We build small electric trucks with tipping bodies, and implement lifts for farm vehicles.
We need a self-contained electro-hydraulic linear actuator (a push rod with its own power pack), so that our assembly line pins it in and connects two wires.

1. Work: push 22 kN and pull 13 kN over a stroke of 400 mm, which our hinges fix. It must stop itself at both ends if the operator keeps the switch pressed.
2. Speed: extend under full load within 45 s. A full load being let down must never move faster than 25 mm/s.
3. Power off: it holds its load in both directions. One person with a hand tool must be able to lower a loaded body without power, no faster than 5 mm/s.
4. Supply: 48 V DC through two leads from a reversing switch, 20 A at most. Duty is four full cycles in a row, then half an hour of rest.
5. Mounting: 14 mm clevis pins at both ends, in forks 26 mm wide inside whose ears reach 20 mm past the pin's centre. Closed, the pins may be 600 mm apart at most. Across the rod everything fits in 95 x 180 mm, leads included. It must work at any angle, upside down too.
6. Mass: 12 kg at most with oil, for fitting by one person.
7. Environment: -20 to +60 °C, mud, and hosing with water jets (IPX6).
8. Volume is 3,000 a year. Factory cost should stay under 350 euros.
9. The maker is a mid-sized hydraulics firm with CNC turning and milling, grinding, honing, welding, assembly and test benches. Its suppliers cover castings, forgings, extrusions, sheet metal, plastics, rubber, gears, springs, heat treatment, plating and catalogue hydraulics.

**Design reasoning**

## Loads and pressure
I rate the cylinder at 24.5 kN push and 14.7 kN pull, which leaves 11 to 13 % over the brief for friction and dirty pins.

A 45 mm bore has 1,590 mm², so the push takes 154 bar. With a 26 mm rod the ring area is 1,060 mm² and the pull takes 139 bar. A 40 mm bore would need 195 bar for the same push and leave little for valves. A 50 mm bore at 1.0 l/min would take 47 s, so it asks for a larger pump.

Left round, a rod for this fork can be just under 26 mm thick. Treating the whole 938 mm between extended pins as 25 mm rod, buckling comes at π² × 206,000 × 19,175 / 938² = 44 kN. The same cautious sum gives a 20 mm rod 18 kN, less than the load. Even 44 kN is only 1.8 times the rated push, where cylinder makers ask for about 3.5. Counting only the 452 mm from rod pin to piston as rod and the other 486 mm as barrel, it comes at about 75 kN, or 3.0 times, which is still short. So the rod is 26 mm thick, and its eye is milled flat to 25 mm to fit the fork. At P = 87 kN, tan(452 k) / k is -560 mm for this rod, with k² = P / (206,000 × 22,432), and tan(486 k) / k is 564 mm for the barrel, with 247,900 in place of 22,432. Buckling comes where the two cancel, so at about 87 kN, or 3.5 times the rated push.

A 28 mm rod would take standard seals, but it would draw 246 cm³ from a bladder that is filled with 285. For 26 mm the rod seal and wiper are turned to order.

Design pressure is 210 bar, with a proof test at 315, or at 360 or more for all that holds the shut-in oil.

## Where the power pack goes
Motor, valve block and tank with its vent in line take 106 + 28 + 124 = 258 mm. Behind the cylinder they would bring the closed pin distance to about 800 mm. Beside the barrel they add no length, and the pins stand 538 mm apart.

A sawn and milled aluminium saddle and clamp grip the barrel with four M4 screws. A welded bracket would put heat into a honed tube. The clamp also lets the pack slide and turn until its short pipe meets the base cap's port.

## Barrel, caps and rod
The barrel is S355 tube, 55 x 45 mm, turned, threaded M54x1.5 and honed. At 210 bar its 5 mm wall carries 21 × 45 / 10 = 95 MPa. The thinnest place is under the end O-rings, 1.65 mm, where the cap's bore surrounds it with 0.05 mm of play on diameter. Alone it would carry 31.5 × 45 / 3.3 = 430 MPa at 315 bar, where S355 yields at 355, but oil that comes round the barrel's end to the O-ring presses on it from outside too. The proof test must confirm that place.

Caps, piston and rod are turned C45, and the rod is ground and hard chromed. The piston stops on the caps themselves. In the base cap the 32 mm recess alone would leave the oil 804 mm² to start on, or 15 kN at 184 bar. The floor round it is therefore milled back 1 mm to four pads 9 mm wide, which leave about 1,375 mm² open, or 25 kN. With the pump pulling in on top of a rated load the pads carry 19.5 + 24.5 = 44 kN on 215 mm², or about 205 MPa, where C45 yields at about 300. The head cap is screwed home and backed off until its port meets its pipe. Its O-ring sits on an 8 mm spigot and stays in its bore over that turn. A bow in the long pipe takes up the difference.

## A pump that runs both ways
Two leads leave no wire for a solenoid valve, so the motor reverses the pump. Two 17-tooth gears of module 0.8, 5 mm wide, move 2π × 0.8² × 17 × 5 = 0.34 cm³ a turn. At 3,200 rpm that is 1.09 l/min. I count on 1.0, or 38 s for the stroke.

Each gear face runs only 0.006 mm from its plate, because that leak grows with the cube of the gap. The plates are therefore ductile iron, ground flat, and the gear plate is ground to its own pair of gears. Gears are case-hardened 16MnCr5 in PTFE-lined bushes.

At 184 bar the pump needs about 1.0 N m, or 1.2 with friction. That is 400 W at 3,200 rpm, within reach of a bought motor that draws 800 W, or 16.7 A, at its rating.

A shuttle with two cones in the pump cover shuts the tank off from the delivery side and holds the low side open to it. So the tank supplies the rod's volume going out and takes the surplus coming back.

## Holding, then letting go
A gear pump leaks, so it can't hold a load. Each line gets a 5 mm ball on a 3 mm seat, and an 8 mm pilot piston between them opens one when the other is fed.

The pilot ratio is (8/3)² = 7. At 4 to 1, opening the rod side under its 139 bar would take 56 bar on the base side. Through the area ratio of 1.50 that adds 83 bar to the shut-in oil, which makes 222, over its relief. At 7 to 1 the figure is about 176.

An open lock would let a load run away. Under each union a spring-loaded spool therefore throttles the oil that leaves the cylinder. A small bleed hole that it never covers passes the pump's surplus, so pump pressure doesn't pile up on the load's.

## Four reliefs from one pair of parts
All four reliefs use the same hardened poppet and 1.5 mm seat. Two limit the pump: 32.5 N on 1.77 mm² is 184 bar, which ends the stroke under a held switch. Two guard the shut-in oil against heat and overload at 207 bar, behind the lock balls.

Backing off a screw behind either of the latter unloads its spring and lowers the load by hand. A bought 0.2 mm restrictor holds the flow to 3.8 cm³/s at 154 bar, or 2.4 mm/s. A keeper pin stops the screw at 2.7 turns, when the spring is just free, and the motor's flange keeps the pin in.

## Block material and cost
A steel block could carry its own valve seats, but it is slow to drill and heavy. I mill the block from 6061-T6 and press in small turned steel seats. The cost aim and the mass both favour this: saddle, clamp, block and tank weigh about 0.7 kg in aluminium and would weigh 2 kg in steel, which takes the product close to its 12 kg limit.

## Oil at any angle
A rigid tank with air over the oil would uncover its intake when inverted. A moulded nitrile bladder holds the oil and folds in as the rod takes its 212 cm³. Of the 285 cm³ filled in, 73 then stay in it, or about 53 at -20 °C. Air enters behind it through a 4 mm hole under a bought membrane vent. Through a bare hole jets would reach the back of the bladder, and water trapped there could freeze. The vent must pass 0.7 l/min, the rod's share of the fastest let-down. The strainer draws along its length, so folded rubber can't shut it.

The tank round the bladder is die-cast A380 with 1.5 mm walls, 1° of draft and corners fluted round the screws. It comes out of the die with its screw holes cored, and only the vent's M12x1.5 thread is cut afterwards. Milling that deep shell from bar would turn most of the bar into chips. The bladder's lip is also the tank's gasket.

## Bought parts
Motor, seals, bushes, balls, strainer, vent, flare unions, banjos, restrictors, adjusters and all plugs but the lock plugs come from catalogues, except the rod seal and wiper, which are turned to order. The filler plug has a 2 bar relief valve that guards the bladder and shaft seal.

## Order of assembly
1. Screw the base cap to the barrel. Build head and piston on the rod, push them in, and screw on the head cap.
2. Build the pump on its dowels.
3. Fit pilot piston, restrictors, seats, valves and keeper pins in the block, then shaft seal, pump, bladder, tank, vent, coupling and motor.
4. Screw on the saddle and fit sleeves, spools and unions.
5. Clamp the pack in line with the base pipe, set and lock the head cap, fit the pipes, fill, bleed and set the reliefs.

## Check against the brief
The design can't be released until the cold pressure, under Temperature, the starting current, under Supply, the barrel's length, under Stroke, the price, under Cost, and the weak spots at the end are settled. The model doesn't have what these may ask for.
- **Force:** met by calculation. At 184 bar the areas give 29 kN push and 19 kN pull before friction and back pressure. Starting from the base stop, the push is 25 kN until oil creeps between the piston and its pads. The rated push asks for 24,500 / 18.4 = 1,332 mm² there, and about 1,375 are open. From the head stop, where the piston's 31 mm boss leaves 836 mm² open, the pull is 15 kN. Both starts are to be tested.
- **Stroke and end stops:** 400 mm between the caps, give or take 0.75 mm with the head cap's setting. That may fall 0.75 mm short, so the barrel must grow by as much. The end stops are met by the 184 bar reliefs. Heating under a long-held switch is to be tested.
- **Extension:** to be tested. 38 s at 1.0 l/min; the limit is reached at 0.85 l/min.
- **Let-down speed:** to be tested. The base line's bleed hole sets the worst case, 2.0 l/min at 210 bar, or 21 mm/s.
- **Holding:** to be tested for ball leakage. Above about 33 kN push or 22 kN pull the rod creeps by design.
- **Hand lowering:** to be tested. Calculated at 2.4 mm/s with the rod going in and 3.4 going out.
- **Supply:** met when running, 16.7 A of 20 at the motor's rating, but missed at the start. To give 400 W from 48 V the motor can have 48² / (4 × 400) = 1.44 Ω at most, so switched straight on it draws at least 33 A. It needs a current limiter, which isn't in the model yet, unless the buyer allows the surge. **Duty:** to be tested for heat.
- **Mounting:** met. Pins 538 mm apart of 600 allowed, eyes 25 mm thick for 26 mm forks, and for their 20 mm ears the rod's flats reaching 21 mm past its pin, at least 22 mm from rod pin to head cap when closed and 24 mm at the base.
- **Space across:** met. 82 mm over the lock plugs, and about 158 mm deep with the leads, within 95 x 180.
- **Any angle:** to be tested.
- **Mass:** met at about 10.5 kg of 12: barrel 2.6, rod 2.0, caps and piston 1.7, motor 2.1, oil 0.6, the rest 1.5.
- **Temperature:** missed in frost. With oil at -20 °C, letting down a rated load may raise the shut-in oil to an estimated 240 bar, over both its relief and the design pressure: 139 bar from the load and, through the area ratio, 1.50 × 67 from the base side. That peak must be measured. All that holds this oil must be rated for what is found, at least 240 bar, and proof tested at 1.5 times that, at least 360, which may ask for thicker barrel ends. The rest of the range is to be tested.
- **IPX6 and mud:** to be tested, and with them that the bladder breathes freely through its vent.
- **Cost:** not costed; all pieces must be priced at 3,000 a year against the 350 euros before release. The extruded saddle and clamp, die-cast tank, shared relief parts and catalogue fittings serve it; the vent and the two seals turned to order add to it.

Weak spots still open:
- At full stroke the two wear bands are 37 mm apart between centres, so side load must be kept off the rod. The buyer must confirm that his hinges do so.
- In frost the hand release must be opened only until the load creeps, or the filler valve spills oil. The path that refills the cylinder's other side must be widened for cold oil.
- The bladder has roughly 20 cm³ to spare, about what 0.72 l of oil gains over 40 K. An overfilled hot unit also spills there, as does a rightly filled one whose oil works above 60 °C. A smaller fill or a longer tank and bladder must be worked out.

design.py (build123d, millimetres) builds the pieces and their assembly, and ends with product, the parts list, where each made piece names the folder of its shop programs. Its other words: bodies: what moves as one, the first standing still; joins: how the copies of a body hold; joints: a tree, each at 0 in the pose drawn; stops: copies that meet at the end of a range; couples: gears, screws, belts and cables; followers: pushed along until they touch; springs: their two ends; order: each copy with the way it comes from, and how far; show: about six seconds of the product at work; stands: false if it is held, hung or bolted down; mounted: what a wall, door or bench holds; yearly: how many are made in a year; spec: the ratings, loads, sizes and flows of such a product; harnesses: wires and cables with their ends, holds and runs, cut to length; fills: oil, gas, sand, potting or vacuum in a vessel, not drawn. Part 1 of 2:

FILE: design.py
"""Electro-hydraulic linear actuator: 48 V, 400 mm stroke, 24.5 kN push, 14.7 kN pull."""
from math import acos, copysign, cos, degrees, pi, radians, sin, sqrt, tan

from build123d import *


# Stations along the cylinder, from the middle of the valve block. Lying pieces have z along the cylinder and y up.
STROKE, PUSH, PULL, BAR, VOLTS, WATTS = 400, 24500, 14700, 210, 48, 800
BASE_AT, HEAD_AT, TIP_AT = 64, -317, -404  # mouths of the two caps, tip of the rod
PACK_OFFSET = 73.5  # cylinder axis to motor axis

# Cylinder
BARREL_D, CAP_D, ROD_D = 55, 60, 26
FORK_FIT, FLAT_L = 25, 35  # thickness of both eyes, and length of the flats on the rod's
BORE = 45  # the rated push takes 154 bar and the rated pull 139
CHROME = 0.025
ROD_GROUND = ROD_D - 2 * CHROME - 0.02  # f7 once it is plated
CAP_THREAD, CAP_PITCH, CAP_CORE, CAP_RELIEF = 54, 1.5, 52.4, 3  # M54x1.5
HEAD_GAP = CAP_PITCH / 2  # the head cap is screwed home, backed off until its port meets its pipe, and held by a set screw
NOSE_D, NOSE_L = 51.5, 8  # sealing spigot at each end of the barrel; its O-ring stays in the cap's bore with the head a turn back
NOSE_GROOVE = (48.3, 2, 2.7)  # root, start, width
BASE_L, STUB_L, BASE_PORT = 60, 38, 41.5
BASE_SEAM = (59, 54.5, 1.1)
BASE_SOCKET, BASE_ROOM_D, BASE_ROOM_END = 34, 32, 47
PAD_W, PAD_H = 9, 1  # the piston stops on four pads, so that oil reaches the rest of its face
PIN_D, PIN_EDGE = 14, 14  # cross holes for hardened 14 mm pins, as ISO 6020-2 has for bores of 40 and 50
HEAD_L = 50
HEAD_SOCKET, HEAD_PORT, HEAD_FEED_R, GLAND_D, WIPER_MOUTH = 21, 28.5, 18.5, 26.4, 30
ROD_BAND_GROOVE, ROD_SEAL_GROOVE, WIPER_GROOVE = (29, 23, 10), (34, 34.5, 6.5), (34, 43.5, 4)
PISTON_D, PISTON_BOSS_D, PISTON_BOSS_L = 44.6, 31, 1.5
PISTON_BAND_GROOVE, PISTON_SEAL_GROOVE = (42, 25, 10), (37.5, 10, 3.2)
SPANNER_HOLE, SPANNER_R, HEAD_SPANNER_R, SPANNER_DEPTH = 4, 13, 23, 5  # for a pin spanner
LAND_D, LAND_L, LAND_GROOVE = 18, 10, (15.6, 4, 2)
ROD_THREAD, ROD_PITCH, ROD_END_L = 16, 1.5, 34  # M16x1.5
BARREL_AT = HEAD_AT - HEAD_SOCKET + HEAD_GAP
BARREL_L = BASE_AT + BASE_SOCKET - BARREL_AT
PISTON_AT = HEAD_AT - HEAD_SOCKET + STROKE
PISTON_L = BASE_AT + BASE_SOCKET - PISTON_AT
ROD_L = PISTON_AT - TIP_AT

# Pipes: 3/16 inch tube, SAE J514 37 degree flare unions of size 3, DIN 7642 banjos, ISO 9974 ports M8x1
PIPE_D, PIPE_R, PIPE_ANGLE = 4.76, 34.5, 33
PIPE_WALL, FLARE_ANGLE, FLARE_TIP, FLARE_MOUTH, FLARE_WALL = 0.7, 37, 3.7, 6, 0.6
BOW_AT, BOW_ANGLE, BOW_R, BOW_RISE, BOW_L = 30, 45, 15, 20, 90  # a bow in the head pipe takes up the cap's setting and the lengths' scatter
REST_L, REST_SLIT, RESTS_AT = 20, 3, (200, 250)  # two rubber spacers back the long pipe on the barrel
UNION_HEX, UNION_THREAD, UNION_PITCH = 11.1, 25.4 * 3 / 8, 25.4 / 24  # 3/8-24 UNF
UNION_HEAD, UNION_NOSE, UNION_END, STUD_L, NUT_AT, NUT_L, FERRULE_HEAD = 5.5, 4, 17.5, 7.5, 8, 15.5, 2.4
PORT, FINE, PORT_TAP, PORT_SPOT = 8, 1, 8.5, 13
WASHER_T, EYE_WASHER_T, EYE_W, EYE_FLOOR, BANJO_BOLT_L = 1, 2, 8, 8, 17
PORT_SEAT = PIPE_R - EYE_W / 2 - EYE_WASHER_T
PIPE_X, PIPE_Y = PIPE_R * sin(radians(PIPE_ANGLE)), PIPE_R * cos(radians(PIPE_ANGLE))

# Saddle, clamp and valve block
BLOCK_W, BLOCK_H, BLOCK_T = 73, 70, 28
SADDLE_H, SADDLE_L, CLAMP_FLAT, CLAMP_GAP, CLAMP_EDGE, CLAMP_SHIFT, CLAMP_BLEND = 72, 39, 30.5, 0.8, 1, 2.5, 8
CLAMP_SCREWS = [(y, z) for y in (31, -31) for z in (11, -11)]
CLAMP_SEAT, POCKET_W, POCKET_R = 8, 8, 3
SADDLE_W = PACK_OFFSET - BLOCK_W / 2
SADDLE_SCREWS = [(y, z) for y in (17, -17) for z in (9, -9)]
SADDLE_SEAT, SADDLE_TAP, SADDLE_DRILL = 29, 9.5, 11
FLANGE_SCREWS = [(x, y) for x in (31.5, -31.5) for y in (30, -30)]
M4_CORE, M4_CLEAR, M4_TAP, M4_DRILL = 3.3, 4.5, 8.2, 9.5
M5_CLEAR = 5.5
RING_SEAT_D, RING_SEAT_DEPTH = 7, 1.15  # for O-rings 4 x 1.5
GALLERY_D, GALLERY_Y, TRANSFER_Y, TRANSFER_SLOPE, PASSAGE_D = 2.5, 13, 25, 10, 3
SPIGOT_D, SPIGOT_DEPTH, SHAFT_ROOM_D, SEAL_D, SEAL_W, SEAL_MOUTH = 25, 3, 12, 16, 5, 16.8
TOP, FAR, FACE = BLOCK_H / 2, BLOCK_W / 2, BLOCK_T / 2

# Flow controls, one under each union. Oil that leaves the cylinder drops 4.5 bar in the spool's orifice and so pushes the spool
# over the sleeve's windows, so that a load can't run away. A bleed hole that the spool never covers passes the pump's surplus,
# which would else add the pump's pressure to the load's.
FLOW_DEPTH, SLEEVE_D, SLEEVE_L, SLEEVE_STEP, WINDOW_D = 26, 6.97, 19, 5, 1.6
SPOOL_D, SPOOL_L, SPOOL_BORE, SPOOL_FLOOR = 5, 12, 3.5, 1
BASE_ORIFICE, HEAD_ORIFICE = 1.25, 0.85  # 1.6 and 0.75 l/min
WINDOW_Z = FLOW_DEPTH - SADDLE_L / 2
BASE_BLEED, HEAD_BLEED = 0.55, 0.4
BLEED_GROOVE = (SPOOL_D, 3, 1.1)  # keeps the spring off the bleed hole, and the hole short for cold oil
BLEED_Z = BLEED_GROOVE[1] + BLEED_GROOVE[2] / 2
SLEEVE_WAIST = (6.2, BLEED_GROOVE[1], WINDOW_Z + 2 - BLEED_GROOVE[1])
SPOOL_Z = FLOW_DEPTH + WASHER_T - STUD_L - SPOOL_L
FLOW_SPRING = dict(wire=0.5, outer=3.1, active_coils=20, free_length=21.7, fitted_length=SPOOL_Z + SPOOL_L - SPOOL_FLOOR)

# Lock valve: two ball checks with one pilot piston between them
LOCK_X, LOCK_HEX, LOCK_HEAD, LOCK_WASHER_T = -23, 16, 4.5, 1.5
LOCK_THREAD, LOCK_TAP, LOCK_ROOM, LOCK_THREAD_L = 12, 8.5, 12, 8.5  # M12x1
SEAT_D, SEAT_Y, SEAT_L, SEAT_HOLE, SEAT_GROOVE, SEAT_SLOT = 10.5, 15.5, 7, 3, (8.9, 2.3, 1.3), (2.5, 1)  # pilot ratio 7 to 1
SEAT_GRIP, SKIRT_GAP = 0.06, 0.3  # the seat is pressed in, and stops the pilot piston; the plug stands clear of it and bears on its washer
PILOT_D, PILOT_PLAY, PILOT_L, PILOT_GROOVE = 8, 0.015, 16, (7.2, -0.55, 1.1)  # seals by its fit; the groove evens the pressure round it
PILOT_BOSS_D, PILOT_BOSS_Y, STEM_D, STEM_Y = 5.5, 13.5, 1.8, 21.2
SKIRT_D, SKIRT_SLOT, CAGE_D, CAGE_DEPTH, WELL_D, WELL_DEPTH = 9.5, 3, 5.3, 4.6, 4.2, 12.5
BALL_D = 5
LOCK_SPRING = dict(wire=0.3, outer=4, active_coils=10, free_length=10.7)  # opens at 0.4 bar, so that a load which is let down can draw oil in
PLAY = 0.03  # of a running fit
AXIS_H = TOP + LOCK_WASHER_T + LOCK_HEAD
SKIRT_Y = SEAT_Y + SEAT_L + SKIRT_GAP
LOCK_PLUG_L = TOP + LOCK_WASHER_T - SKIRT_Y


def ball_over(hole):
    """Height of a ball's centre over the rim of the hole that it sits in."""
    return sqrt(BALL_D**2 - hole**2) / 2


BALL_Y = SEAT_Y + SEAT_L + ball_over(SEAT_HOLE)
BALL_LIFT = SKIRT_Y + CAGE_DEPTH - ball_over(WELL_D) - BALL_Y
PILOT_TRAVEL = SEAT_Y - PILOT_BOSS_Y
LOCK_SPRING_Y = BALL_Y + ball_over(LOCK_SPRING["outer"] - 2 * LOCK_SPRING["wire"])
LOCK_SPRING["fitted_length"] = SKIRT_Y + WELL_DEPTH - LOCK_SPRING_Y

# Reliefs, releases and filler, in the block's far face. Four like poppets sit on pressed steel seats: two limit the pump, and two,
# behind the lock balls, limit the shut-in oil against heat and overload. Backing off a release screw unloads one of the latter.
JET_D, INSERT_D, INSERT_L, INSERT_GRIP = 1.5, 4, 4.5, 0.03  # the seats
CONE_ANGLE, CONE_TIP = 30, 0.7
RESTRICTOR_D, RESTRICTOR_L, RESTRICTOR_HOLE = 2.4, 6, 0.2  # before each release: a load comes down no faster than the cylinder's other side refills
RESTRICTOR_RIM, RESTRICTOR_FLOOR = 3.6, 0.4  # the seat traps its rim
GUIDE_D, POPPET_D, POPPET_FLATS, POPPET_RIM, POPPET_BACK, POPPET_END, POPPET_STEM_D = 5, 4.9, 3.6, 1.5, 4.5, 17, 2.5
RELIEF_BAR = 184
RELIEF_SPRING = dict(wire=0.9, outer=4.7, active_coils=9, free_length=15.7, fitted_length=13.3)  # a quarter turn of the adjuster is 19 bar
RELEASE_SPRING = dict(RELIEF_SPRING, fitted_length=13)  # 207 bar with the screw home
SHIM_D, SHIM_T = 4.5, 0.5  # chosen so that the spring just touches with the screw backed off to its pin
PLUG_THREAD, PLUG_L, RELIEF_TAP, RELIEF_ROOM_D, RELIEF_ROOM, RELIEF_DEPTH, RELIEF_VENT_X = 10, 8, 17, 6, 30.5, 36, 15.5  # M10x1
ADJUSTER_L, DOG_D, DOG_L, ADJUSTER_GAP = 10, 7, 2.5, 0.5  # its dog meets a step in the bore before it can reach the poppet
RELEASE_D, RELEASE_MOUTH, RELEASE_BORE, RELEASE_THREAD, RELEASE_TAP, RELEASE_VENT_X = 8, (9, 4.5), 12.5, 6, 22, 8
RELEASE_L, RELEASE_HEAD, RELEASE_GROOVE, DRIVER_SLOT = 7.5, 5.5, (5.6, 1, 2), (1, 1.5)
RELEASE_TURNS, KEEPER_D, KEEPER_L, KEEPER_Y = 2.7, 2.5, 20, 21.5  # a pin across the mouth keeps the screw in; the motor's flange keeps the pin
ADJUSTER_STOP = RELIEF_DEPTH - POPPET_BACK - RELIEF_SPRING["fitted_length"] + ADJUSTER_GAP
RELEASE_DEPTH = RELEASE_BORE + RELEASE_L + RELEASE_SPRING["fitted_length"] + SHIM_T + POPPET_BACK
RELIEF_LIFT = POPPET_BACK + RELIEF_SPRING["fitted_length"] - POPPET_END
THERMAL_LIFT = POPPET_BACK + SHIM_T + RELEASE_SPRING["fitted_length"] - POPPET_END
KEEPER_X = FAR - RELEASE_BORE + RELEASE_HEAD + RELEASE_TURNS * FINE + KEEPER_D / 2
FILLER_Z, FILLER_TAP, FILLER_DEPTH, FILLER_X, FILLER_PASSAGE = 6, 9, 17, 23, 6
TANK_BAR, FILLER_VALVE_D, FILLER_VALVE_L = 2, 7, 5  # a valve in the filler plug guards the tank when the bladder is full

# Gear pump: 0.34 cm3 a turn
SIDE_PLAY = 0.006  # at each face of a gear, match-ground to the gear plate: the leak grows with its cube
TRAP_W, TRAP_DEPTH, TRAP_LAND = 2, 0.8, 2.3  # grooves that free the oil between meshing teeth
PRESS, BUSH_GRIP, BUSH_SET = 0.02, 0.04, 0.1  # pins and bushes are this tight; bushes lie under the faces
TIP_PLAY = 0.03  # round the teeth; the bushes are burnished to 8 H7 in their plates, which leaves the journals 0.023 at most
MODULE, TEETH, BACKLASH, JOURNAL_D, BUSH_D, BUSH_L = 0.8, 17, 0.06, 8, 10, 8
PUMP_W, PUMP_H, PUMP_CORNER, PUMP_BASE_T, GEAR_PLATE_T, COVER_T = 42, 38, 5, 10, 5, 12
RIDGE_W, RIDGE_TOP, RIDGE_EDGE = 14, 22, 1  # the cover stands high only round the shuttle
PUMP_SCREWS = [(x, y) for x in (12.5, -12.5) for y in (13.5, -13.5)]
DOWELS, DOWEL_D, DOWEL_L, DOWEL_DEPTH = [(17.5, 6), (-17.5, -6)], 3, 24, 5.5
EAR_Y, EAR_W, PUMP_BASE_H, DRAIN_DEPTH, PORT_SLOT_W = 23, 14, 55, 1.5, 4
BUSH_DEPTH, SHUTTLE_Z, SHUTTLE_HOLE, SHUTTLE_SEAT_Y, SHUTTLE_PORT_Y, SHUTTLE_TAP = 9, 13.5, 4, 4, 6.5, 9.5
SHUTTLE_PIN_D, SHUTTLE_PIN_L, SHUTTLE_BORE, SHUTTLE_GRIP = 2.6, 16, 2, 0.02
SHUTTLE_D, SHUTTLE_NOSE, SHUTTLE_TRAVEL = 6.6, 3, 1  # the nose finds its seat in any attitude
INTAKE_THREAD, INTAKE_PITCH, INTAKE_TAP, STRAINER_THREAD_L = 5, 0.8, 6.3, 5  # M5
STRAINER_D, STRAINER_L = 10, 56  # it draws along its whole length, so the bladder can't shut it
COUPLING_D, COUPLING_L, COUPLING_AT, TANG_T, TANG_L, TANG_PLAY = 11.6, 16, -11, 4, 6, 0.1
CENTRES, TIP_D = MODULE * TEETH, MODULE * (TEETH + 2)
GEARS = [(CENTRES / 2, 0), (-CENTRES / 2, 0)]
PUMP_X = -CENTRES / 2
TRAP_END = (TRAP_LAND + TRAP_W) / 2
GEAR_AT = FACE + PUMP_BASE_T
COVER_AT = GEAR_AT + GEAR_PLATE_T
DRIVE_L = GEAR_AT - COUPLING_AT - COUPLING_L + TANG_L - 0.2

# Tank and motor
FLANGE_W = 72  # both flanges are square, and stand proud of the block
TANK_W, TANK_H, TANK_L, TANK_FLANGE_T = 68, 64, 111, 9
FLUTE_R, DRAFT, VENT_D = 5.5, 1, 4
VENT_THREAD, VENT_PITCH, VENT_L, VENT_HEX, VENT_HEAD, VENT_BOSS_D, VENT_BOSS_L = 12, 1.5, 7, 16, 5, 20, 8  # M12x1.5
RIB_X, RIB_L, RIB_H, RIB_T = 18.5, 13, 2.5, 2
TANK_WALL, BLADDER_WALL, BLADDER_GAP, LIP_OUT, LIP_T, LIP_SEAT = 1.5, 1, 0.2, 0.3, 3, 2.3
BEAD_W, BEAD_H, BEAD_INSET, BEAD_GROOVE_W = 1.6, 1.2, 0.5, 2  # a bead under the lip hooks into the block
MOTOR_D, MOTOR_L, MOTOR_COVER, MOTOR_FLANGE_T = 72, 106, 9, 10
LEAD_R, LEAD_ANGLE, LEAD_Z = 40, -27, -98  # outlet of the motor's leads

LOW = (Align.CENTER, Align.CENTER, Align.MIN)
HIGH = (Align.CENTER, Align.CENTER, Align.MAX)
X, Y, Z = Vector(1, 0, 0), Vector(0, 1, 0), Vector(0, 0, 1)


def facing(origin, way, across=None):
    """A place at origin whose z points that way."""
    return Location(Plane(origin, x_dir=across, z_dir=way))


def turn(*profile, mode=Mode.ADD):
    """Revolves (diameter, z) points about z."""
    with BuildSketch(Plane.XZ) as section:
        Polygon(*[(d / 2, z) for d, z in profile], align=None)
    revolve(section.sketch, Axis.Z, mode=mode)


def solid(*profile, mode=Mode.ADD):
    """The same, closed to the axis."""
    turn((0, profile[0][1]), *profile, (0, profile[-1][1]), mode=mode)


def ring(d0, d1, z, width, mode=Mode.ADD):
    turn((d0, z), (d1, z), (d1, z + width), (d0, z + width), mode=mode)


def groove(sizes, surface):
    root, start, width = sizes
    ring(root, surface, start, width, Mode.SUBTRACT)


def holes(places, way, *steps):
    """Stepped holes, (diameter, depth) a step, in a face that looks that way."""
    with Locations(*[facing(place, way) for place in places]):
        for d, depth in steps:
            Cylinder(d / 2, depth, align=HIGH, mode=Mode.SUBTRACT)


def lead_in(place, way, mouth, d):
    """A 30 degree chamfer that leads a seal into a bore."""
    with Locations(facing(place, way)):
        Cone(d / 2, mouth / 2, (mouth - d) / 2 / tan(radians(30)), align=HIGH, mode=Mode.SUBTRACT)


def hexagon(flats, z, height, both=False):
    """A hexagon with its corners turned off at 30 degrees."""
    with BuildPart() as head:
        with BuildSketch(Plane.XY.offset(z)):
            RegularPolygon(flats / 2, 6, major_radius=False)
        extrude(amount=height)
        solid(*hex_profile(flats, z, height, both), mode=Mode.INTERSECT)
    add(head.part)


def hex_profile(flats, z, height, both=False):
    face, over = flats - 0.6, flats * 1.2
    drop = (over - face) / 2 * tan(radians(30))
    return [*([(face, z), (over, z + drop)] if both else [(over, z)]), (over, z + height - drop), (face, z + height)]


def key_socket(flats, z, depth):
    with BuildSketch(Plane.XY.offset(z)) as socket:
        RegularPolygon(flats / 2, 6, major_radius=False)
    extrude(socket.sketch, -depth, mode=Mode.SUBTRACT)


# ---------------------------------------------------------------- cylinder
def barrel_end(socket):
    """Spigot, thread and shoulder, from the barrel's end."""
    thread = NOSE_L + CAP_RELIEF
    return [(NOSE_D - 1, 0), (NOSE_D - 0.05, 1), (NOSE_D - 0.05, thread), (CAP_THREAD - 2, thread), (CAP_THREAD, thread + 1),
            (CAP_THREAD, socket + 0.2), (BARREL_D, socket + 0.2)]


BARREL_OUTSIDE = barrel_end(HEAD_SOCKET) + [(d, BARREL_L - z) for d, z in barrel_end(BASE_SOCKET)[::-1]]
BARREL_INSIDE = [(BORE + 1.2, 0), (BORE, 2), (BORE, BARREL_L - 0.5), (BORE + 1, BARREL_L)]
BARREL_GROOVES = [NOSE_GROOVE, (NOSE_GROOVE[0], BARREL_L - sum(NOSE_GROOVE[1:]), NOSE_GROOVE[2])]


def make_barrel():
    with BuildPart() as part:
        turn(*BARREL_OUTSIDE, *BARREL_INSIDE[::-1])
        for sizes in BARREL_GROOVES:
            groove(sizes, NOSE_D)
    return part.part


def cap_socket(depth, thread=CAP_THREAD):
    """Thread and sealing bore of a cap, from its mouth."""
    return [(CAP_THREAD + 1, 0), (thread, (CAP_THREAD + 1 - thread) / 2), (thread, depth - NOSE_L), (CAP_CORE, depth - NOSE_L),
            (NOSE_D, depth - NOSE_L + 1.2), (NOSE_D, depth)]


def cap_relief(depth):
    return CAP_THREAD + 0.4, depth - NOSE_L - CAP_RELIEF, CAP_RELIEF


CAP_MOUTH = [(CAP_D - 2.4, 0), (CAP_D, 1.2)]
BASE_END = [(CAP_D, BASE_L - 0.6), (CAP_D - 1.2, BASE_L), (FORK_FIT + 1.6, BASE_L), (FORK_FIT, BASE_L + 0.8),
            (FORK_FIT, BASE_L + STUB_L - 1), (FORK_FIT - 2, BASE_L + STUB_L)]
HEAD_END = [(CAP_D, HEAD_L - 1.5), (CAP_D - 3, HEAD_L)]
PORT_WAY = Vector(PIPE_X, PIPE_Y, 0) / PIPE_R
HEAD_PORT_DEPTH = PORT_SEAT - HEAD_FEED_R
HEAD_SCREW_Z = HEAD_SOCKET - NOSE_L - CAP_RELIEF / 2


def banjo_port(z, depth):
    holes([PORT_WAY * CAP_D / 2 + Z * z], PORT_WAY, (PORT_SPOT, CAP_D / 2 - PORT_SEAT))
    holes([PORT_WAY * PORT_SEAT + Z * z], PORT_WAY, (PORT, PORT_TAP), (PORT - FINE, depth))


def floor_cut():
    """What is milled from the base cap's floor, between the piston's four pads."""
    with BuildSketch() as cut:
        Circle(BORE / 2)
        Rectangle(CAP_D, PAD_W, mode=Mode.SUBTRACT)
        Rectangle(PAD_W, CAP_D, mode=Mode.SUBTRACT)
        fillet(cut.vertices(), 1.5)
    return cut.sketch


def make_base_cap():
    with BuildPart() as part:
        solid(*CAP_MOUTH, *BASE_END)
        solid(*cap_socket(BASE_SOCKET), (BASE_ROOM_D, BASE_SOCKET), (BASE_ROOM_D, BASE_ROOM_END), mode=Mode.SUBTRACT)
        groove(cap_relief(BASE_SOCKET), NOSE_D + 1)
        groove(BASE_SEAM, CAP_D + 1)
        extrude(Plane.XY.offset(BASE_SOCKET) * floor_cut(), PAD_H, mode=Mode.SUBTRACT)
        banjo_port(BASE_PORT, PORT_SEAT - BASE_ROOM_D / 2 + 2)
        holes([(ROD_D, 0, BASE_L + STUB_L - PIN_EDGE)], X, (PIN_D, 2 * ROD_D))
    return part.part


def make_head_cap():
    with BuildPart() as part:
        solid(*CAP_MOUTH, *HEAD_END)
        lip = sum(WIPER_GROOVE[1:])
        solid(*cap_socket(HEAD_SOCKET), (GLAND_D, HEAD_SOCKET), (GLAND_D, lip), (WIPER_MOUTH, lip), (WIPER_MOUTH, HEAD_L), mode=Mode.SUBTRACT)
        groove(cap_relief(HEAD_SOCKET), NOSE_D + 1)
        for sizes in (ROD_BAND_GROOVE, ROD_SEAL_GROOVE, WIPER_GROOVE):
            groove(sizes, ROD_D)
        banjo_port(HEAD_PORT, HEAD_PORT_DEPTH)
        holes([PORT_WAY * HEAD_FEED_R + Z * HEAD_SOCKET], -Z, (PASSAGE_D, HEAD_PORT - HEAD_SOCKET))
        holes([(0, CAP_D / 2, HEAD_SCREW_Z)], Y, (4, (CAP_D - NOSE_D) / 2))
        holes([(x, 0, HEAD_L) for x in (HEAD_SPANNER_R, -HEAD_SPANNER_R)], Z, (SPANNER_HOLE, SPANNER_DEPTH))
    return part.part


# The rod's z = 0 is the shoulder that the piston sits on.
ROD_OUTSIDE = [(ROD_D - 4, -ROD_L), (ROD_GROUND, 2 - ROD_L), (ROD_GROUND, -1.5), (ROD_D - 1.6, 0), (LAND_D - PLAY, 0), (LAND_D - PLAY, LAND_L - 1.5),
               (ROD_THREAD, LAND_L - 0.5), (ROD_THREAD, ROD_END_L - 1), (ROD_THREAD - 2, ROD_END_L)]


def make_rod():
    with BuildPart() as part:
        solid(*ROD_OUTSIDE)
        groove(LAND_GROOVE, LAND_D)
        with Locations(*[(side * (FORK_FIT + ROD_D) / 2, 0, -ROD_L) for side in (1, -1)]):
            Box(ROD_D, 2 * ROD_D, FLAT_L, align=LOW, mode=Mode.SUBTRACT)  # flats for the fork
        holes([(ROD_D, 0, PIN_EDGE - ROD_L)], X, (PIN_D, 2 * ROD_D))
    return part.part


PISTON_OUTSIDE = [(PISTON_BOSS_D, 0), (PISTON_BOSS_D, PISTON_BOSS_L), (PISTON_D - 1, PISTON_BOSS_L), (PISTON_D, PISTON_BOSS_L + 0.5),
                  (PISTON_D, PISTON_L - 0.5), (PISTON_D - 1, PISTON_L)]


def piston_bore(thread=ROD_THREAD):
    return [(LAND_D + 1, 0), (LAND_D, 1.2), (LAND_D, LAND_L), (thread, LAND_L + (LAND_D - thread) / 2), (thread, PISTON_L)]


def make_piston():
    with BuildPart() as part:
        turn(*PISTON_OUTSIDE, *piston_bore()[::-1])
        for sizes in (PISTON_SEAL_GROOVE, PISTON_BAND_GROOVE):
            groove(sizes, BORE)
        holes([(x, 0, PISTON_L) for x in (SPANNER_R, -SPANNER_R)], Z, (SPANNER_HOLE, SPANNER_DEPTH))
    return part.part


def pipe_length(banjo_at):
    """From the union's nose to the floor of the eye."""
    return abs(banjo_at) - EYE_FLOOR - SADDLE_L / 2 - WASHER_T - UNION_END


def on_flare(d, wall=0):
    """The point of diameter d on the union's nose, whose tip is at z = 0, or on a cone one wall outside it."""
    return d, (FLARE_TIP - d) / 2 / tan(radians(FLARE_ANGLE)) + wall / sin(radians(FLARE_ANGLE))


PIPE_BORE = PIPE_D - 2 * PIPE_WALL
FLARE_D = FLARE_MOUTH + 2 * FLARE_WALL * cos(radians(FLARE_ANGLE))
BASE_PIPE_L, HEAD_PIPE_L = pipe_length(BASE_AT + BASE_PORT), pipe_length(HEAD_AT - HEAD_PORT)
BOW_END = BOW_AT + BOW_L + 4 * BOW_R * sin(radians(BOW_ANGLE)) + 2 * BOW_RISE * cos(radians(BOW_ANGLE))
BOW = [(1, BOW_RISE), (-1, BOW_L), (-1, BOW_RISE), (1, HEAD_PIPE_L - BOW_END)]  # the side of each bend, and the straight after it


def make_tube(outer, inner, length):
    with BuildPart() as part:
        ring(inner, outer, 0, length)
    return part.part


def flared_tube(length):
    with BuildPart() as part:
        turn(on_flare(PIPE_BORE), on_flare(FLARE_MOUTH), on_flare(FLARE_D, FLARE_WALL), on_flare(PIPE_D, FLARE_WALL), (PIPE_D, length), (PIPE_BORE, length))
    return part.part


def make_base_pipe():
    return flared_tube(BASE_PIPE_L)


def bowed_tube():
    with BuildLine() as path:
        at, way = Vector(0, BOW_AT), Y
        for side, straight in BOW:
            bend = JernArc(at, way, BOW_R, -side * BOW_ANGLE)
            way = bend % 1
            at = Line(bend @ 1, bend @ 1 + way * straight) @ 1
    with BuildPart() as part:
        with BuildSketch(Plane.XY.offset(BOW_AT)):
            Circle(PIPE_D / 2)
            Circle(PIPE_BORE / 2, mode=Mode.SUBTRACT)
        sweep(path=Plane.XZ * path.wire())
    return part.part


def make_head_pipe():  # runs under the barrel
    with BuildPart() as part:
        add(flared_tube(BOW_AT))
        add(bowed_tube())
    return part.part


# ---------------------------------------------------------------- saddle, flow controls and clamp
TRANSFER_L = SADDLE_W - RING_SEAT_DEPTH - PIPE_X - 1


def transfer(side):
    """Where a transfer passage enters the saddle, and the way that it runs to the waist of its flow control."""
    return Vector(SADDLE_W - RING_SEAT_DEPTH, side * TRANSFER_Y), (-X).rotate(Axis.Z, -side * TRANSFER_SLOPE)


def make_saddle():
    with BuildPart() as part:
        Box(SADDLE_W, SADDLE_H, SADDLE_L, align=(Align.MIN, Align.CENTER, Align.CENTER))
        Hole(BARREL_D / 2)
        holes([(0, y, z) for y, z in CLAMP_SCREWS], -X, (4, M4_TAP + 3), (M4_CORE, M4_DRILL + 3))
        holes([(0, y, z) for y, z in SADDLE_SCREWS], -X, (POCKET_W, SADDLE_SEAT), (M4_CLEAR, SADDLE_W))
        for side in (1, -1):  # line A above, toward the base; line B below, toward the head
            start, way = transfer(side)
            holes([(PIPE_X, side * PIPE_Y, side * SADDLE_L / 2)], Z * side, (PORT, PORT_TAP), (PORT - FINE, FLOW_DEPTH - 0.5), (PORT - FINE - 0.2, FLOW_DEPTH))
            holes([(SADDLE_W, side * TRANSFER_Y, 0)], X, (RING_SEAT_D, RING_SEAT_DEPTH))
            holes([start - way], -way, (PASSAGE_D, TRANSFER_L + 1))
    return part.part


SLEEVE_FOOT = [(SLEEVE_D - 0.6, 0), (SLEEVE_D, 1)]


def make_sleeve(bleed):
    with BuildPart() as part:
        turn((SPOOL_BORE, 0), *SLEEVE_FOOT, (SLEEVE_D, SLEEVE_L), (SPOOL_D, SLEEVE_L), (SPOOL_D, SLEEVE_STEP), (SPOOL_BORE, SLEEVE_STEP))
        groove(SLEEVE_WAIST, SLEEVE_D + 1)
        groove(BLEED_GROOVE, SPOOL_BORE - 1)
        holes([(SLEEVE_D / 2, 0, WINDOW_Z)], X, (WINDOW_D, SLEEVE_D))
        holes([(SLEEVE_D / 2, 0, BLEED_Z)], X, (bleed, SLEEVE_D / 2))
    return part.part


def make_flow_sleeve():
    return make_sleeve(BASE_BLEED)


def make_head_sleeve():
    return make_sleeve(HEAD_BLEED)


def make_spool(orifice):
    with BuildPart() as part:
        Cylinder((SPOOL_D - PILOT_PLAY) / 2, SPOOL_L, align=LOW)
        holes([(0, 0, 0)], -Z, (SPOOL_BORE, SPOOL_L - SPOOL_FLOOR), (orifice, SPOOL_L))
    return part.part


def make_base_spool():
    return make_spool(BASE_ORIFICE)


def make_head_spool():
    return make_spool(HEAD_ORIFICE)


def clamp_outline():
    """A round back with a flat on it."""
    with BuildSketch() as outline:
        SlotCenterToCenter(2 * CLAMP_SHIFT, SADDLE_H)
        with Locations((-(CLAMP_FLAT + CLAMP_GAP) / 2, 0)):
            Rectangle(CLAMP_FLAT - CLAMP_GAP, 2 * BLOCK_H, mode=Mode.INTERSECT)
        fillet(outline.vertices().group_by(Axis.X)[0], CLAMP_BLEND)
    return outline.sketch


def make_clamp():
    with BuildPart() as part:
        extrude(clamp_outline(), SADDLE_L / 2, both=True)
        chamfer([e for e in part.edges().filter_by(Plane.XY) if e.center().X < -2 * CLAMP_GAP], CLAMP_EDGE)
        Hole(BARREL_D / 2)
        with BuildSketch(Plane.YZ.offset(-CLAMP_SEAT)):
            with Locations(*[(y + copysign(POCKET_W / 2, y), z) for y, z in CLAMP_SCREWS]):
                RectangleRounded(2 * POCKET_W, POCKET_W, POCKET_R)
        extrude(amount=-CLAMP_FLAT, mode=Mode.SUBTRACT)
        holes([(0, y, z) for y, z in CLAMP_SCREWS], X, (M4_CLEAR, CLAMP_SEAT))
    return part.part


# ---------------------------------------------------------------- valve block and valves
PUMP_PORTS = [(PUMP_X, GALLERY_Y), (PUMP_X, -GALLERY_Y)]
PUMP_MOUNTS = [(PUMP_X, EAR_Y), (PUMP_X, -EAR_Y)]
BLOCK_DOWELS = [(PUMP_X + x, y) for x, y in DOWELS]
VENTS = [(x, side * y) for x, y in ((RELIEF_VENT_X, GALLERY_Y), (RELEASE_VENT_X, TRANSFER_Y)) for side in (1, -1)]
KEEPERS = [(KEEPER_X, KEEPER_Y), (KEEPER_X, -KEEPER_Y)]
KEEPER_HOLE = (KEEPER_D + 0.1, KEEPER_L + 0.3)


def poppet_bore(depth):
    """Guide, seat and gallery of a poppet whose seat's edge lies so deep."""
    return (GUIDE_D, depth), (INSERT_D, depth + INSERT_L), (INSERT_D - 0.2, depth + INSERT_L + 0.5), (GALLERY_D, FAR - LOCK_X)


def make_valve_block():
    tapped = (4, M4_TAP), (M4_CORE, M4_DRILL)
    with BuildPart() as part:
        Box(BLOCK_W, BLOCK_H, BLOCK_T)
        # motor face
        holes([(0, 0, -FACE)], -Z, (SPIGOT_D, SPIGOT_DEPTH), (SHAFT_ROOM_D, BLOCK_T))
        holes([(*p, -FACE) for p in FLANGE_SCREWS], -Z, *tapped)
        holes([(*p, -FACE) for p in KEEPERS], -Z, KEEPER_HOLE)
        # tank face
        holes([(0, 0, FACE)], Z, (SEAL_D, SEAL_W))
        lead_in((0, 0, FACE), Z, SEAL_MOUTH, SEAL_D)
        extrude(Plane.XY.offset(FACE) * bead_band(BEAD_GROOVE_W), -BEAD_H, mode=Mode.SUBTRACT)
        holes([(*p, FACE) for p in FLANGE_SCREWS + PUMP_MOUNTS], Z, *tapped)
        holes([(*p, FACE) for p in BLOCK_DOWELS], Z, (DOWEL_D, DOWEL_DEPTH))
        holes([(*p, FACE) for p in PUMP_PORTS + VENTS], Z, (PASSAGE_D, FACE))
        holes([(FILLER_X, 0, FACE)], Z, (FILLER_PASSAGE, FACE - FILLER_Z))
        # lock valve, reliefs, releases and the galleries between them
        for side in (1, -1):
            holes([(LOCK_X, side * TOP, 0)], Y * side, (LOCK_THREAD, LOCK_TAP), (LOCK_THREAD - FINE, LOCK_ROOM), (SEAT_D, TOP - SEAT_Y), (PILOT_D, TOP))
            lead_in((LOCK_X, side * (TOP - LOCK_ROOM), 0), Y * side, LOCK_THREAD - FINE, SEAT_D)
            holes([(FAR, side * GALLERY_Y, 0)], X, (PLUG_THREAD, RELIEF_TAP), (PLUG_THREAD - FINE, ADJUSTER_STOP), (RELIEF_ROOM_D, RELIEF_ROOM), *poppet_bore(RELIEF_DEPTH))
            holes([(FAR, side * TRANSFER_Y, 0)], X, RELEASE_MOUTH, (RELEASE_D, RELEASE_BORE), (RELEASE_THREAD, RELEASE_TAP), *poppet_bore(RELEASE_DEPTH))
            lead_in((FAR - RELEASE_MOUTH[1], side * TRANSFER_Y, 0), X, RELEASE_MOUTH[0], RELEASE_D)
            holes([(-FAR, side * TRANSFER_Y, 0)], -X, (PASSAGE_D, FAR + LOCK_X))
        # filler and the saddle's screws
        holes([(FAR, 0, FILLER_Z)], X, (PLUG_THREAD, FILLER_TAP), (PLUG_THREAD - FINE, FILLER_DEPTH))
        holes([(-FAR, y, z) for y, z in SADDLE_SCREWS], -X, (4, SADDLE_TAP), (M4_CORE, SADDLE_DRILL))
    return part.part


LOCK_SHANK = [(SKIRT_D, -LOCK_PLUG_L), (SKIRT_D, -LOCK_THREAD_L), (LOCK_THREAD - 1.4, -LOCK_THREAD_L), (LOCK_THREAD, 0.7 - LOCK_THREAD_L), (LOCK_THREAD, 0)]
LOCK_RELIEF = (LOCK_THREAD - 1.4, -2, 2)


def make_lock_plug():
    with BuildPart() as part:
        hexagon(LOCK_HEX, 0, LOCK_HEAD)
        solid(*LOCK_SHANK)
        groove(LOCK_RELIEF, LOCK_THREAD + 1)
        holes([(0, 0, -LOCK_PLUG_L)], -Z, (CAGE_D, CAGE_DEPTH), (WELL_D, WELL_DEPTH))
        with Locations((0, 0, -LOCK_PLUG_L)):
            Box(LOCK_THREAD, SKIRT_SLOT, SKIRT_SLOT, align=LOW, mode=Mode.SUBTRACT)
    return part.part


SEAT_OUTSIDE = [(SEAT_D - 0.3, 0), (SEAT_D + SEAT_GRIP, 0.4), (SEAT_D + SEAT_GRIP, SEAT_L)]


def make_lock_seat():
    with BuildPart() as part:
        solid(*SEAT_OUTSIDE)
        groove(SEAT_GROOVE, SEAT_D + 1)
        Hole(SEAT_HOLE / 2)
        Box(SEAT_D, *SEAT_SLOT, align=LOW, mode=Mode.SUBTRACT)  # passes oil when the pilot piston lies on the seat
    return part.part


PILOT_HALF = [(PILOT_D - PILOT_PLAY, PILOT_L / 2 - 0.4), (PILOT_D - 0.8, PILOT_L / 2), (PILOT_BOSS_D, PILOT_L / 2), (PILOT_BOSS_D, PILOT_BOSS_Y),
              (STEM_D + 0.8, PILOT_BOSS_Y), (STEM_D, PILOT_BOSS_Y + 0.6), (STEM_D, STEM_Y)]


def make_pilot_piston():
    with BuildPart() as part:
        solid(*[(d, -z) for d, z in PILOT_HALF[::-1]], *PILOT_HALF)
        groove(PILOT_GROOVE, PILOT_D)
    return part.part


INSERT_OUTSIDE = [(INSERT_D - 0.3, -INSERT_L), (INSERT_D + INSERT_GRIP, 0.4 - INSERT_L), (INSERT_D + INSERT_GRIP, 0)]


def make_relief_seat():
    with BuildPart() as part:
        solid(*INSERT_OUTSIDE)
        Hole(JET_D / 2)
    return part.part


# The poppet's cone meets its seat at z = 0.
POPPET_CONE = [(d, (d - JET_D) / 2 / tan(radians(CONE_ANGLE))) for d in (CONE_TIP, POPPET_STEM_D)]
POPPET_NOSE = [*POPPET_CONE, (POPPET_STEM_D, POPPET_RIM), (POPPET_D, POPPET_RIM)]
POPPET_TAIL = [(POPPET_D, POPPET_BACK), (POPPET_STEM_D, POPPET_BACK), (POPPET_STEM_D, POPPET_END - 0.3), (POPPET_STEM_D - 0.6, POPPET_END)]


def make_relief_poppet():
    with BuildPart() as part:
        solid(*POPPET_NOSE, *POPPET_TAIL)
        Box(2 * POPPET_D, POPPET_FLATS, 3 * POPPET_END, mode=Mode.INTERSECT)  # oil passes the guide on two flats
    return part.part


# The release screw's z = 0 is the shoulder that it is tightened on.
RELEASE_OUTSIDE = [(RELEASE_THREAD - 1.2, -RELEASE_L), (RELEASE_THREAD, 0.6 - RELEASE_L), (RELEASE_THREAD, 0),
                   (RELEASE_D - 0.5, 0), (RELEASE_D - 0.08, 0.2), (RELEASE_D - 0.08, RELEASE_HEAD)]
RELEASE_RELIEF = (RELEASE_THREAD - 1.4, -2, 2)


def make_release_screw():
    with BuildPart() as part:
        solid(*RELEASE_OUTSIDE)
        groove(RELEASE_GROOVE, RELEASE_D)
        groove(RELEASE_RELIEF, RELEASE_THREAD + 0.5)
        with Locations((0, 0, RELEASE_HEAD)):
            Box(2 * RELEASE_D, *DRIVER_SLOT, align=HIGH, mode=Mode.SUBTRACT)
    return part.part


def make_spring(sizes):
    return make_tube(sizes["outer"], sizes["outer"] - 2 * sizes["wire"], sizes["fitted_length"])


def make_lock_spring():
    return make_spring(LOCK_SPRING)


def make_relief_spring():
    return make_spring(RELIEF_SPRING)


def make_release_spring():
    return make_spring(RELEASE_SPRING)


def make_flow_spring():
    return make_spring(FLOW_SPRING)


# ---------------------------------------------------------------- pump
def pump_outline():
    with BuildSketch() as outline:
        RectangleRounded(PUMP_W, PUMP_H, PUMP_CORNER)
    return outline.sketch


def pump_base_outline():
    half = [(EAR_W / 2, -PUMP_BASE_H / 2), (PUMP_W / 2, -PUMP_H / 2), (PUMP_W / 2, PUMP_H / 2), (EAR_W / 2, PUMP_BASE_H / 2)]
    with BuildSketch() as outline:
        Polygon(*half, *[(-x, -y) for x, y in half])
        fillet(outline.vertices(), PUMP_CORNER)
    return outline.sketch


def gear_room():
    """Both gear bores, and the slot that leads from the mesh to the two ports."""
    with BuildSketch() as room:
        with Locations(*GEARS):
            Circle(TIP_D / 2 + TIP_PLAY)
        SlotCenterToCenter(2 * GALLERY_Y, PORT_SLOT_W, rotation=90)
    return room.sketch


def make_pump_base():
    with BuildPart() as part:
        extrude(pump_base_outline(), PUMP_BASE_T)
        for places, d in ((GEARS, BUSH_D), (PUMP_SCREWS, 5), (DOWELS, DOWEL_D - PRESS), ([(0, EAR_Y), (0, -EAR_Y)], M4_CLEAR)):
            holes(places, -Z, (d, PUMP_BASE_T))
        holes([(0, GALLERY_Y), (0, -GALLERY_Y)], -Z, (RING_SEAT_D, RING_SEAT_DEPTH), (PASSAGE_D, PUMP_BASE_T))
        Box(PUMP_W, PASSAGE_D, DRAIN_DEPTH, align=LOW, mode=Mode.SUBTRACT)  # drains the journals and the shaft seal to the tank
    return part.part


def make_gear_plate():
    with BuildPart() as part:
        extrude(pump_outline(), GEAR_PLATE_T)
        extrude(gear_room(), GEAR_PLATE_T, mode=Mode.SUBTRACT)
        holes(PUMP_SCREWS, -Z, (M5_CLEAR, GEAR_PLATE_T))
        holes(DOWELS, -Z, (DOWEL_D, GEAR_PLATE_T))
    return part.part


def make_pump_cover():
    with BuildPart() as part:
        extrude(pump_outline(), COVER_T)
        Box(RIDGE_W, PUMP_H, RIDGE_TOP, align=LOW)
        chamfer(part.edges().group_by(Axis.Z)[-1], RIDGE_EDGE)
        holes(PUMP_SCREWS, -Z, (M5_CLEAR, COVER_T))
        holes(DOWELS, -Z, (DOWEL_D, COVER_T))
        holes(GEARS, -Z, (BUSH_D, BUSH_DEPTH), (PASSAGE_D, COVER_T + 1))
        holes([(0, 0, RIDGE_TOP)], Z, (INTAKE_THREAD, INTAKE_TAP), (INTAKE_THREAD - INTAKE_PITCH, RIDGE_TOP - SHUTTLE_Z))
        with BuildSketch():
            for side in (1, -1):
                SlotCenterPoint((0, side * SHUTTLE_PORT_Y / 2 + side * TRAP_END / 2), (0, side * TRAP_END), TRAP_W)
        extrude(amount=TRAP_DEPTH, mode=Mode.SUBTRACT)
        for side in (1, -1):  # the shuttle's two seats
            holes([(0, side * SHUTTLE_PORT_Y)], -Z, (PASSAGE_D, SHUTTLE_Z))
            holes([(0, side * PUMP_H / 2, SHUTTLE_Z)], Y * side, (PORT, SHUTTLE_TAP), (PORT - FINE, PUMP_H / 2 - SHUTTLE_SEAT_Y), (SHUTTLE_HOLE, PUMP_H / 2))
    return part.part


# A 45 degree cone that meets its seat at z = 0; two of them, pressed to the shoulders of one pin, make the shuttle.
SHUTTLE_OUTSIDE = [(d, (d - SHUTTLE_HOLE) / 2) for d in (SHUTTLE_NOSE, SHUTTLE_D)] + [(SHUTTLE_D, SHUTTLE_PIN_L / 2 - SHUTTLE_SEAT_Y - SHUTTLE_TRAVEL)]
SHUTTLE_SHOULDER = SHUTTLE_SEAT_Y + SHUTTLE_TRAVEL + SHUTTLE_OUTSIDE[0][1]
SHUTTLE_END = [(SHUTTLE_BORE - 0.3, SHUTTLE_PIN_L / 2), (SHUTTLE_BORE + SHUTTLE_GRIP, SHUTTLE_PIN_L / 2 - 0.4),
               (SHUTTLE_BORE + SHUTTLE_GRIP, SHUTTLE_SHOULDER), (SHUTTLE_PIN_D, SHUTTLE_SHOULDER)]
SHUTTLE_RELIEFS = [(SHUTTLE_BORE - 0.2, z, 0.5) for z in (SHUTTLE_SHOULDER, -SHUTTLE_SHOULDER - 0.5)]


def make_shuttle_pin():
    with BuildPart() as part:
        solid(*[(d, -z) for d, z in SHUTTLE_END], *SHUTTLE_END[::-1])
        for sizes in SHUTTLE_RELIEFS:
            groove(sizes, SHUTTLE_PIN_D)
    return part.part


def make_shuttle_cone():
    with BuildPart() as part:
        solid(*SHUTTLE_OUTSIDE)
        Hole(SHUTTLE_BORE / 2)
    return part.part


def gear_outline():
    """Involute teeth, 20 degrees."""
    base, root = CENTRES / 2 * cos(radians(20)), CENTRES / 2 - 1.25 * MODULE
    involute = lambda r: tan(acos(base / r)) - acos(base / r)
    half = lambda r: degrees((pi * MODULE - BACKLASH) / 2 / CENTRES + involute(CENTRES / 2) - involute(r))
    point = lambda r, angle: (r * cos(radians(angle)), r * sin(radians(angle)))
    radii, step = [base + (TIP_D / 2 - base) * k / 4 for k in range(5)], 360 / TEETH
    with BuildSketch() as outline:
        with BuildLine():
            for at in (step * k for k in range(TEETH)):
                for side in (1, -1):
                    Spline(*[point(r, at + side * half(r)) for r in radii])
                    Line(point(base, at + side * half(base)), point(root, at + side * (half(base) + 1)))
                RadiusArc(point(radii[-1], at - half(radii[-1])), point(radii[-1], at + half(radii[-1])), -radii[-1])
                RadiusArc(point(root, at + half(base) + 1), point(root, at + step - half(base) - 1), -root)
        make_face()
    return outline.sketch


GEAR_W = GEAR_PLATE_T - 2 * SIDE_PLAY


def journals(front):
    """The shaft before and behind the teeth, each from its end to its root."""
    d = JOURNAL_D - PLAY
    return [[(d - 1, end), (d, end + 0.5 * way), (d, face - 0.5 * way), (d + 0.8, face)]
            for end, face, way in ((-front, SIDE_PLAY, 1), (GEAR_PLATE_T + BUSH_L, SIDE_PLAY + GEAR_W, -1))]


def make_idler_gear(front=BUSH_L):
    before, behind = journals(front)
    with BuildPart() as part:
        extrude(Plane.XY.offset(SIDE_PLAY) * gear_outline(), GEAR_W)
        solid(*before, *behind[::-1])
    return part.part


def tang(z, way):
    """Two flats on the shaft that ends at z."""
    with Locations(facing((0, 0, z), way, X)):
        with Locations((0, (TANG_T + JOURNAL_D) / 2), (0, -(TANG_T + JOURNAL_D) / 2)):
            Box(2 * JOURNAL_D, JOURNAL_D, TANG_L, align=HIGH, mode=Mode.SUBTRACT)


def make_drive_gear():
    with BuildPart() as part:
        add(make_idler_gear(DRIVE_L))
        tang(-DRIVE_L, -Z)
    return part.part


COUPLING_OUTSIDE = [(COUPLING_D - 0.8, 0), (COUPLING_D, 0.4), (COUPLING_D, COUPLING_L - 0.4), (COUPLING_D - 0.8, COUPLING_L)]


def make_coupling():
    with BuildPart() as part:
        solid(*COUPLING_OUTSIDE)
        Box(TANG_T + TANG_PLAY, 2 * COUPLING_D, TANG_L, align=LOW, mode=Mode.SUBTRACT)
        with Locations((0, 0, COUPLING_L)):
            Box(2 * COUPLING_D, TANG_T + TANG_PLAY, TANG_L, align=HIGH, mode=Mode.SUBTRACT)
    return part.part


# ---------------------------------------------------------------- tank
def tank_section(inset, corner):
    """A rectangle whose corners are fluted round the screws."""
    with BuildSketch() as section:
        Rectangle(TANK_W - 2 * inset, TANK_H - 2 * inset)
        with Locations(*FLANGE_SCREWS):
            Circle(FLUTE_R + inset, mode=Mode.SUBTRACT)
        fillet(section.vertices(), corner)
    return section.sketch


def bead_line(out):
    """The outline so far outside the middle of the bladder's bead."""
    return tank_section(BEAD_INSET - out, 1.6 + out)


def bead_band(width):
    with BuildSketch() as band:
        add(bead_line(width / 2))
        add(bead_line(-width / 2), mode=Mode.SUBTRACT)
    return band.sketch


def tank_form(inset, start, end, corner, edge=0, draft=DRAFT):
    """The tank's drafted shape, so far inside its skin."""
    with BuildPart() as form:
        for z in (start, end):
            add(Plane.XY.offset(z) * tank_section(inset + (z - TANK_FLANGE_T) * tan(radians(draft)), corner))
        loft(ruled=True)
        if edge:
            fillet(form.edges().group_by(Axis.Z)[-1], edge)
    return form.part


def tank_skin():
    with BuildPart() as part:
        with BuildSketch():
            RectangleRounded(FLANGE_W, FLANGE_W, 2)
        extrude(amount=TANK_FLANGE_T, taper=1.5)
        fillet(part.edges().group_by(Axis.Z)[-1], 0.7)
        add(tank_form(0, TANK_FLANGE_T, TANK_L, 2.5, 2))
        fillet(part.faces().filter_by(Plane.XY).sort_by(Axis.Z)[1].inner_wires()[0].edges(), 0.8)
        with BuildSketch(*[Plane.YZ.offset(x) for x in (RIB_X, -RIB_X)]):
            foot = TANK_H / 2 - 0.5
            Polygon((foot, TANK_FLANGE_T), (TANK_H / 2 + RIB_H, TANK_FLANGE_T), (foot, TANK_FLANGE_T + RIB_L), align=None)
            mirror(about=Plane.YZ)
        extrude(amount=RIB_T / 2, both=True)
        with Locations((0, 0, TANK_L)):  # boss for the vent
            Cone(VENT_BOSS_D / 2 + VENT_BOSS_L * tan(radians(DRAFT)), VENT_BOSS_D / 2, VENT_BOSS_L, align=LOW)
    return part.part


def tank_room():
    with BuildPart() as part:
        add(tank_form(TANK_WALL, 0, TANK_L - TANK_WALL, 1.5, 1))
        add(tank_form(-LIP_OUT - 0.3, 0, LIP_SEAT, 2.5, 0.5))
        with Locations(*FLANGE_SCREWS):
            Cone(M4_CLEAR / 2 + 0.5, M4_CLEAR / 2, TANK_FLANGE_T, align=LOW)
        with Locations((0, 0, TANK_L)):
            Cylinder(VENT_D / 2, 2 * TANK_WALL)  # lets air in behind the bladder
    return part.part


def make_tank():
    with BuildPart() as part:
        add(tank_skin())
        add(tank_room(), mode=Mode.SUBTRACT)
        holes([(0, 0, TANK_L + VENT_BOSS_L)], Z, (VENT_THREAD, VENT_BOSS_L))
    return part.part


BLADDER_L = TANK_L - TANK_WALL - 0.5


def bladder_skin():
    with BuildPart() as part:
        add(tank_form(TANK_WALL + BLADDER_GAP, 0, BLADDER_L, 2.5, 2))
        add(tank_form(-LIP_OUT, 0, LIP_T, 2.5))
        extrude(bead_band(BEAD_W), -BEAD_H)
    return part.part

def bladder_room():
    return tank_form(TANK_WALL + BLADDER_GAP + BLADDER_WALL, 0, BLADDER_L - BLADDER_WALL, 1.5, 1)


def make_bladder():  # holds the oil in any attitude and folds in as the rod leaves; its lip is the tank's gasket
    with BuildPart() as part:
        add(bladder_skin())
        add(bladder_room(), mode=Mode.SUBTRACT)
    return part.part


# ---------------------------------------------------------------- bought parts
OUTLET = Rot(Z=LEAD_ANGLE) * facing((LEAD_R, 0, LEAD_Z), X)


def make_motor():
    with BuildPart() as part:
        with BuildSketch():
            RectangleRounded(FLANGE_W, FLANGE_W, 2)
        extrude(amount=-MOTOR_FLANGE_T)
        chamfer(part.edges().group_by(Axis.Z)[0], 0.7)
        Cylinder(MOTOR_D / 2 - 0.1, MOTOR_L, align=HIGH)
        fillet(part.edges().sort_by(Axis.Z)[0], 2)
        groove((MOTOR_D - 1.2, MOTOR_COVER - MOTOR_L, 0.6), MOTOR_D)
        Cylinder(SPIGOT_D / 2 - PLAY, SPIGOT_DEPTH - RING_SEAT_DEPTH, align=LOW)
        with Locations(OUTLET):
            Cylinder(6, 10, align=HIGH)
        holes(FLANGE_SCREWS, Z, (M4_CLEAR, MOTOR_FLANGE_T))
        holes([(0, 0, SPIGOT_DEPTH)], Z, (JOURNAL_D + 0.1, SPIGOT_DEPTH + 30))
    return part.part
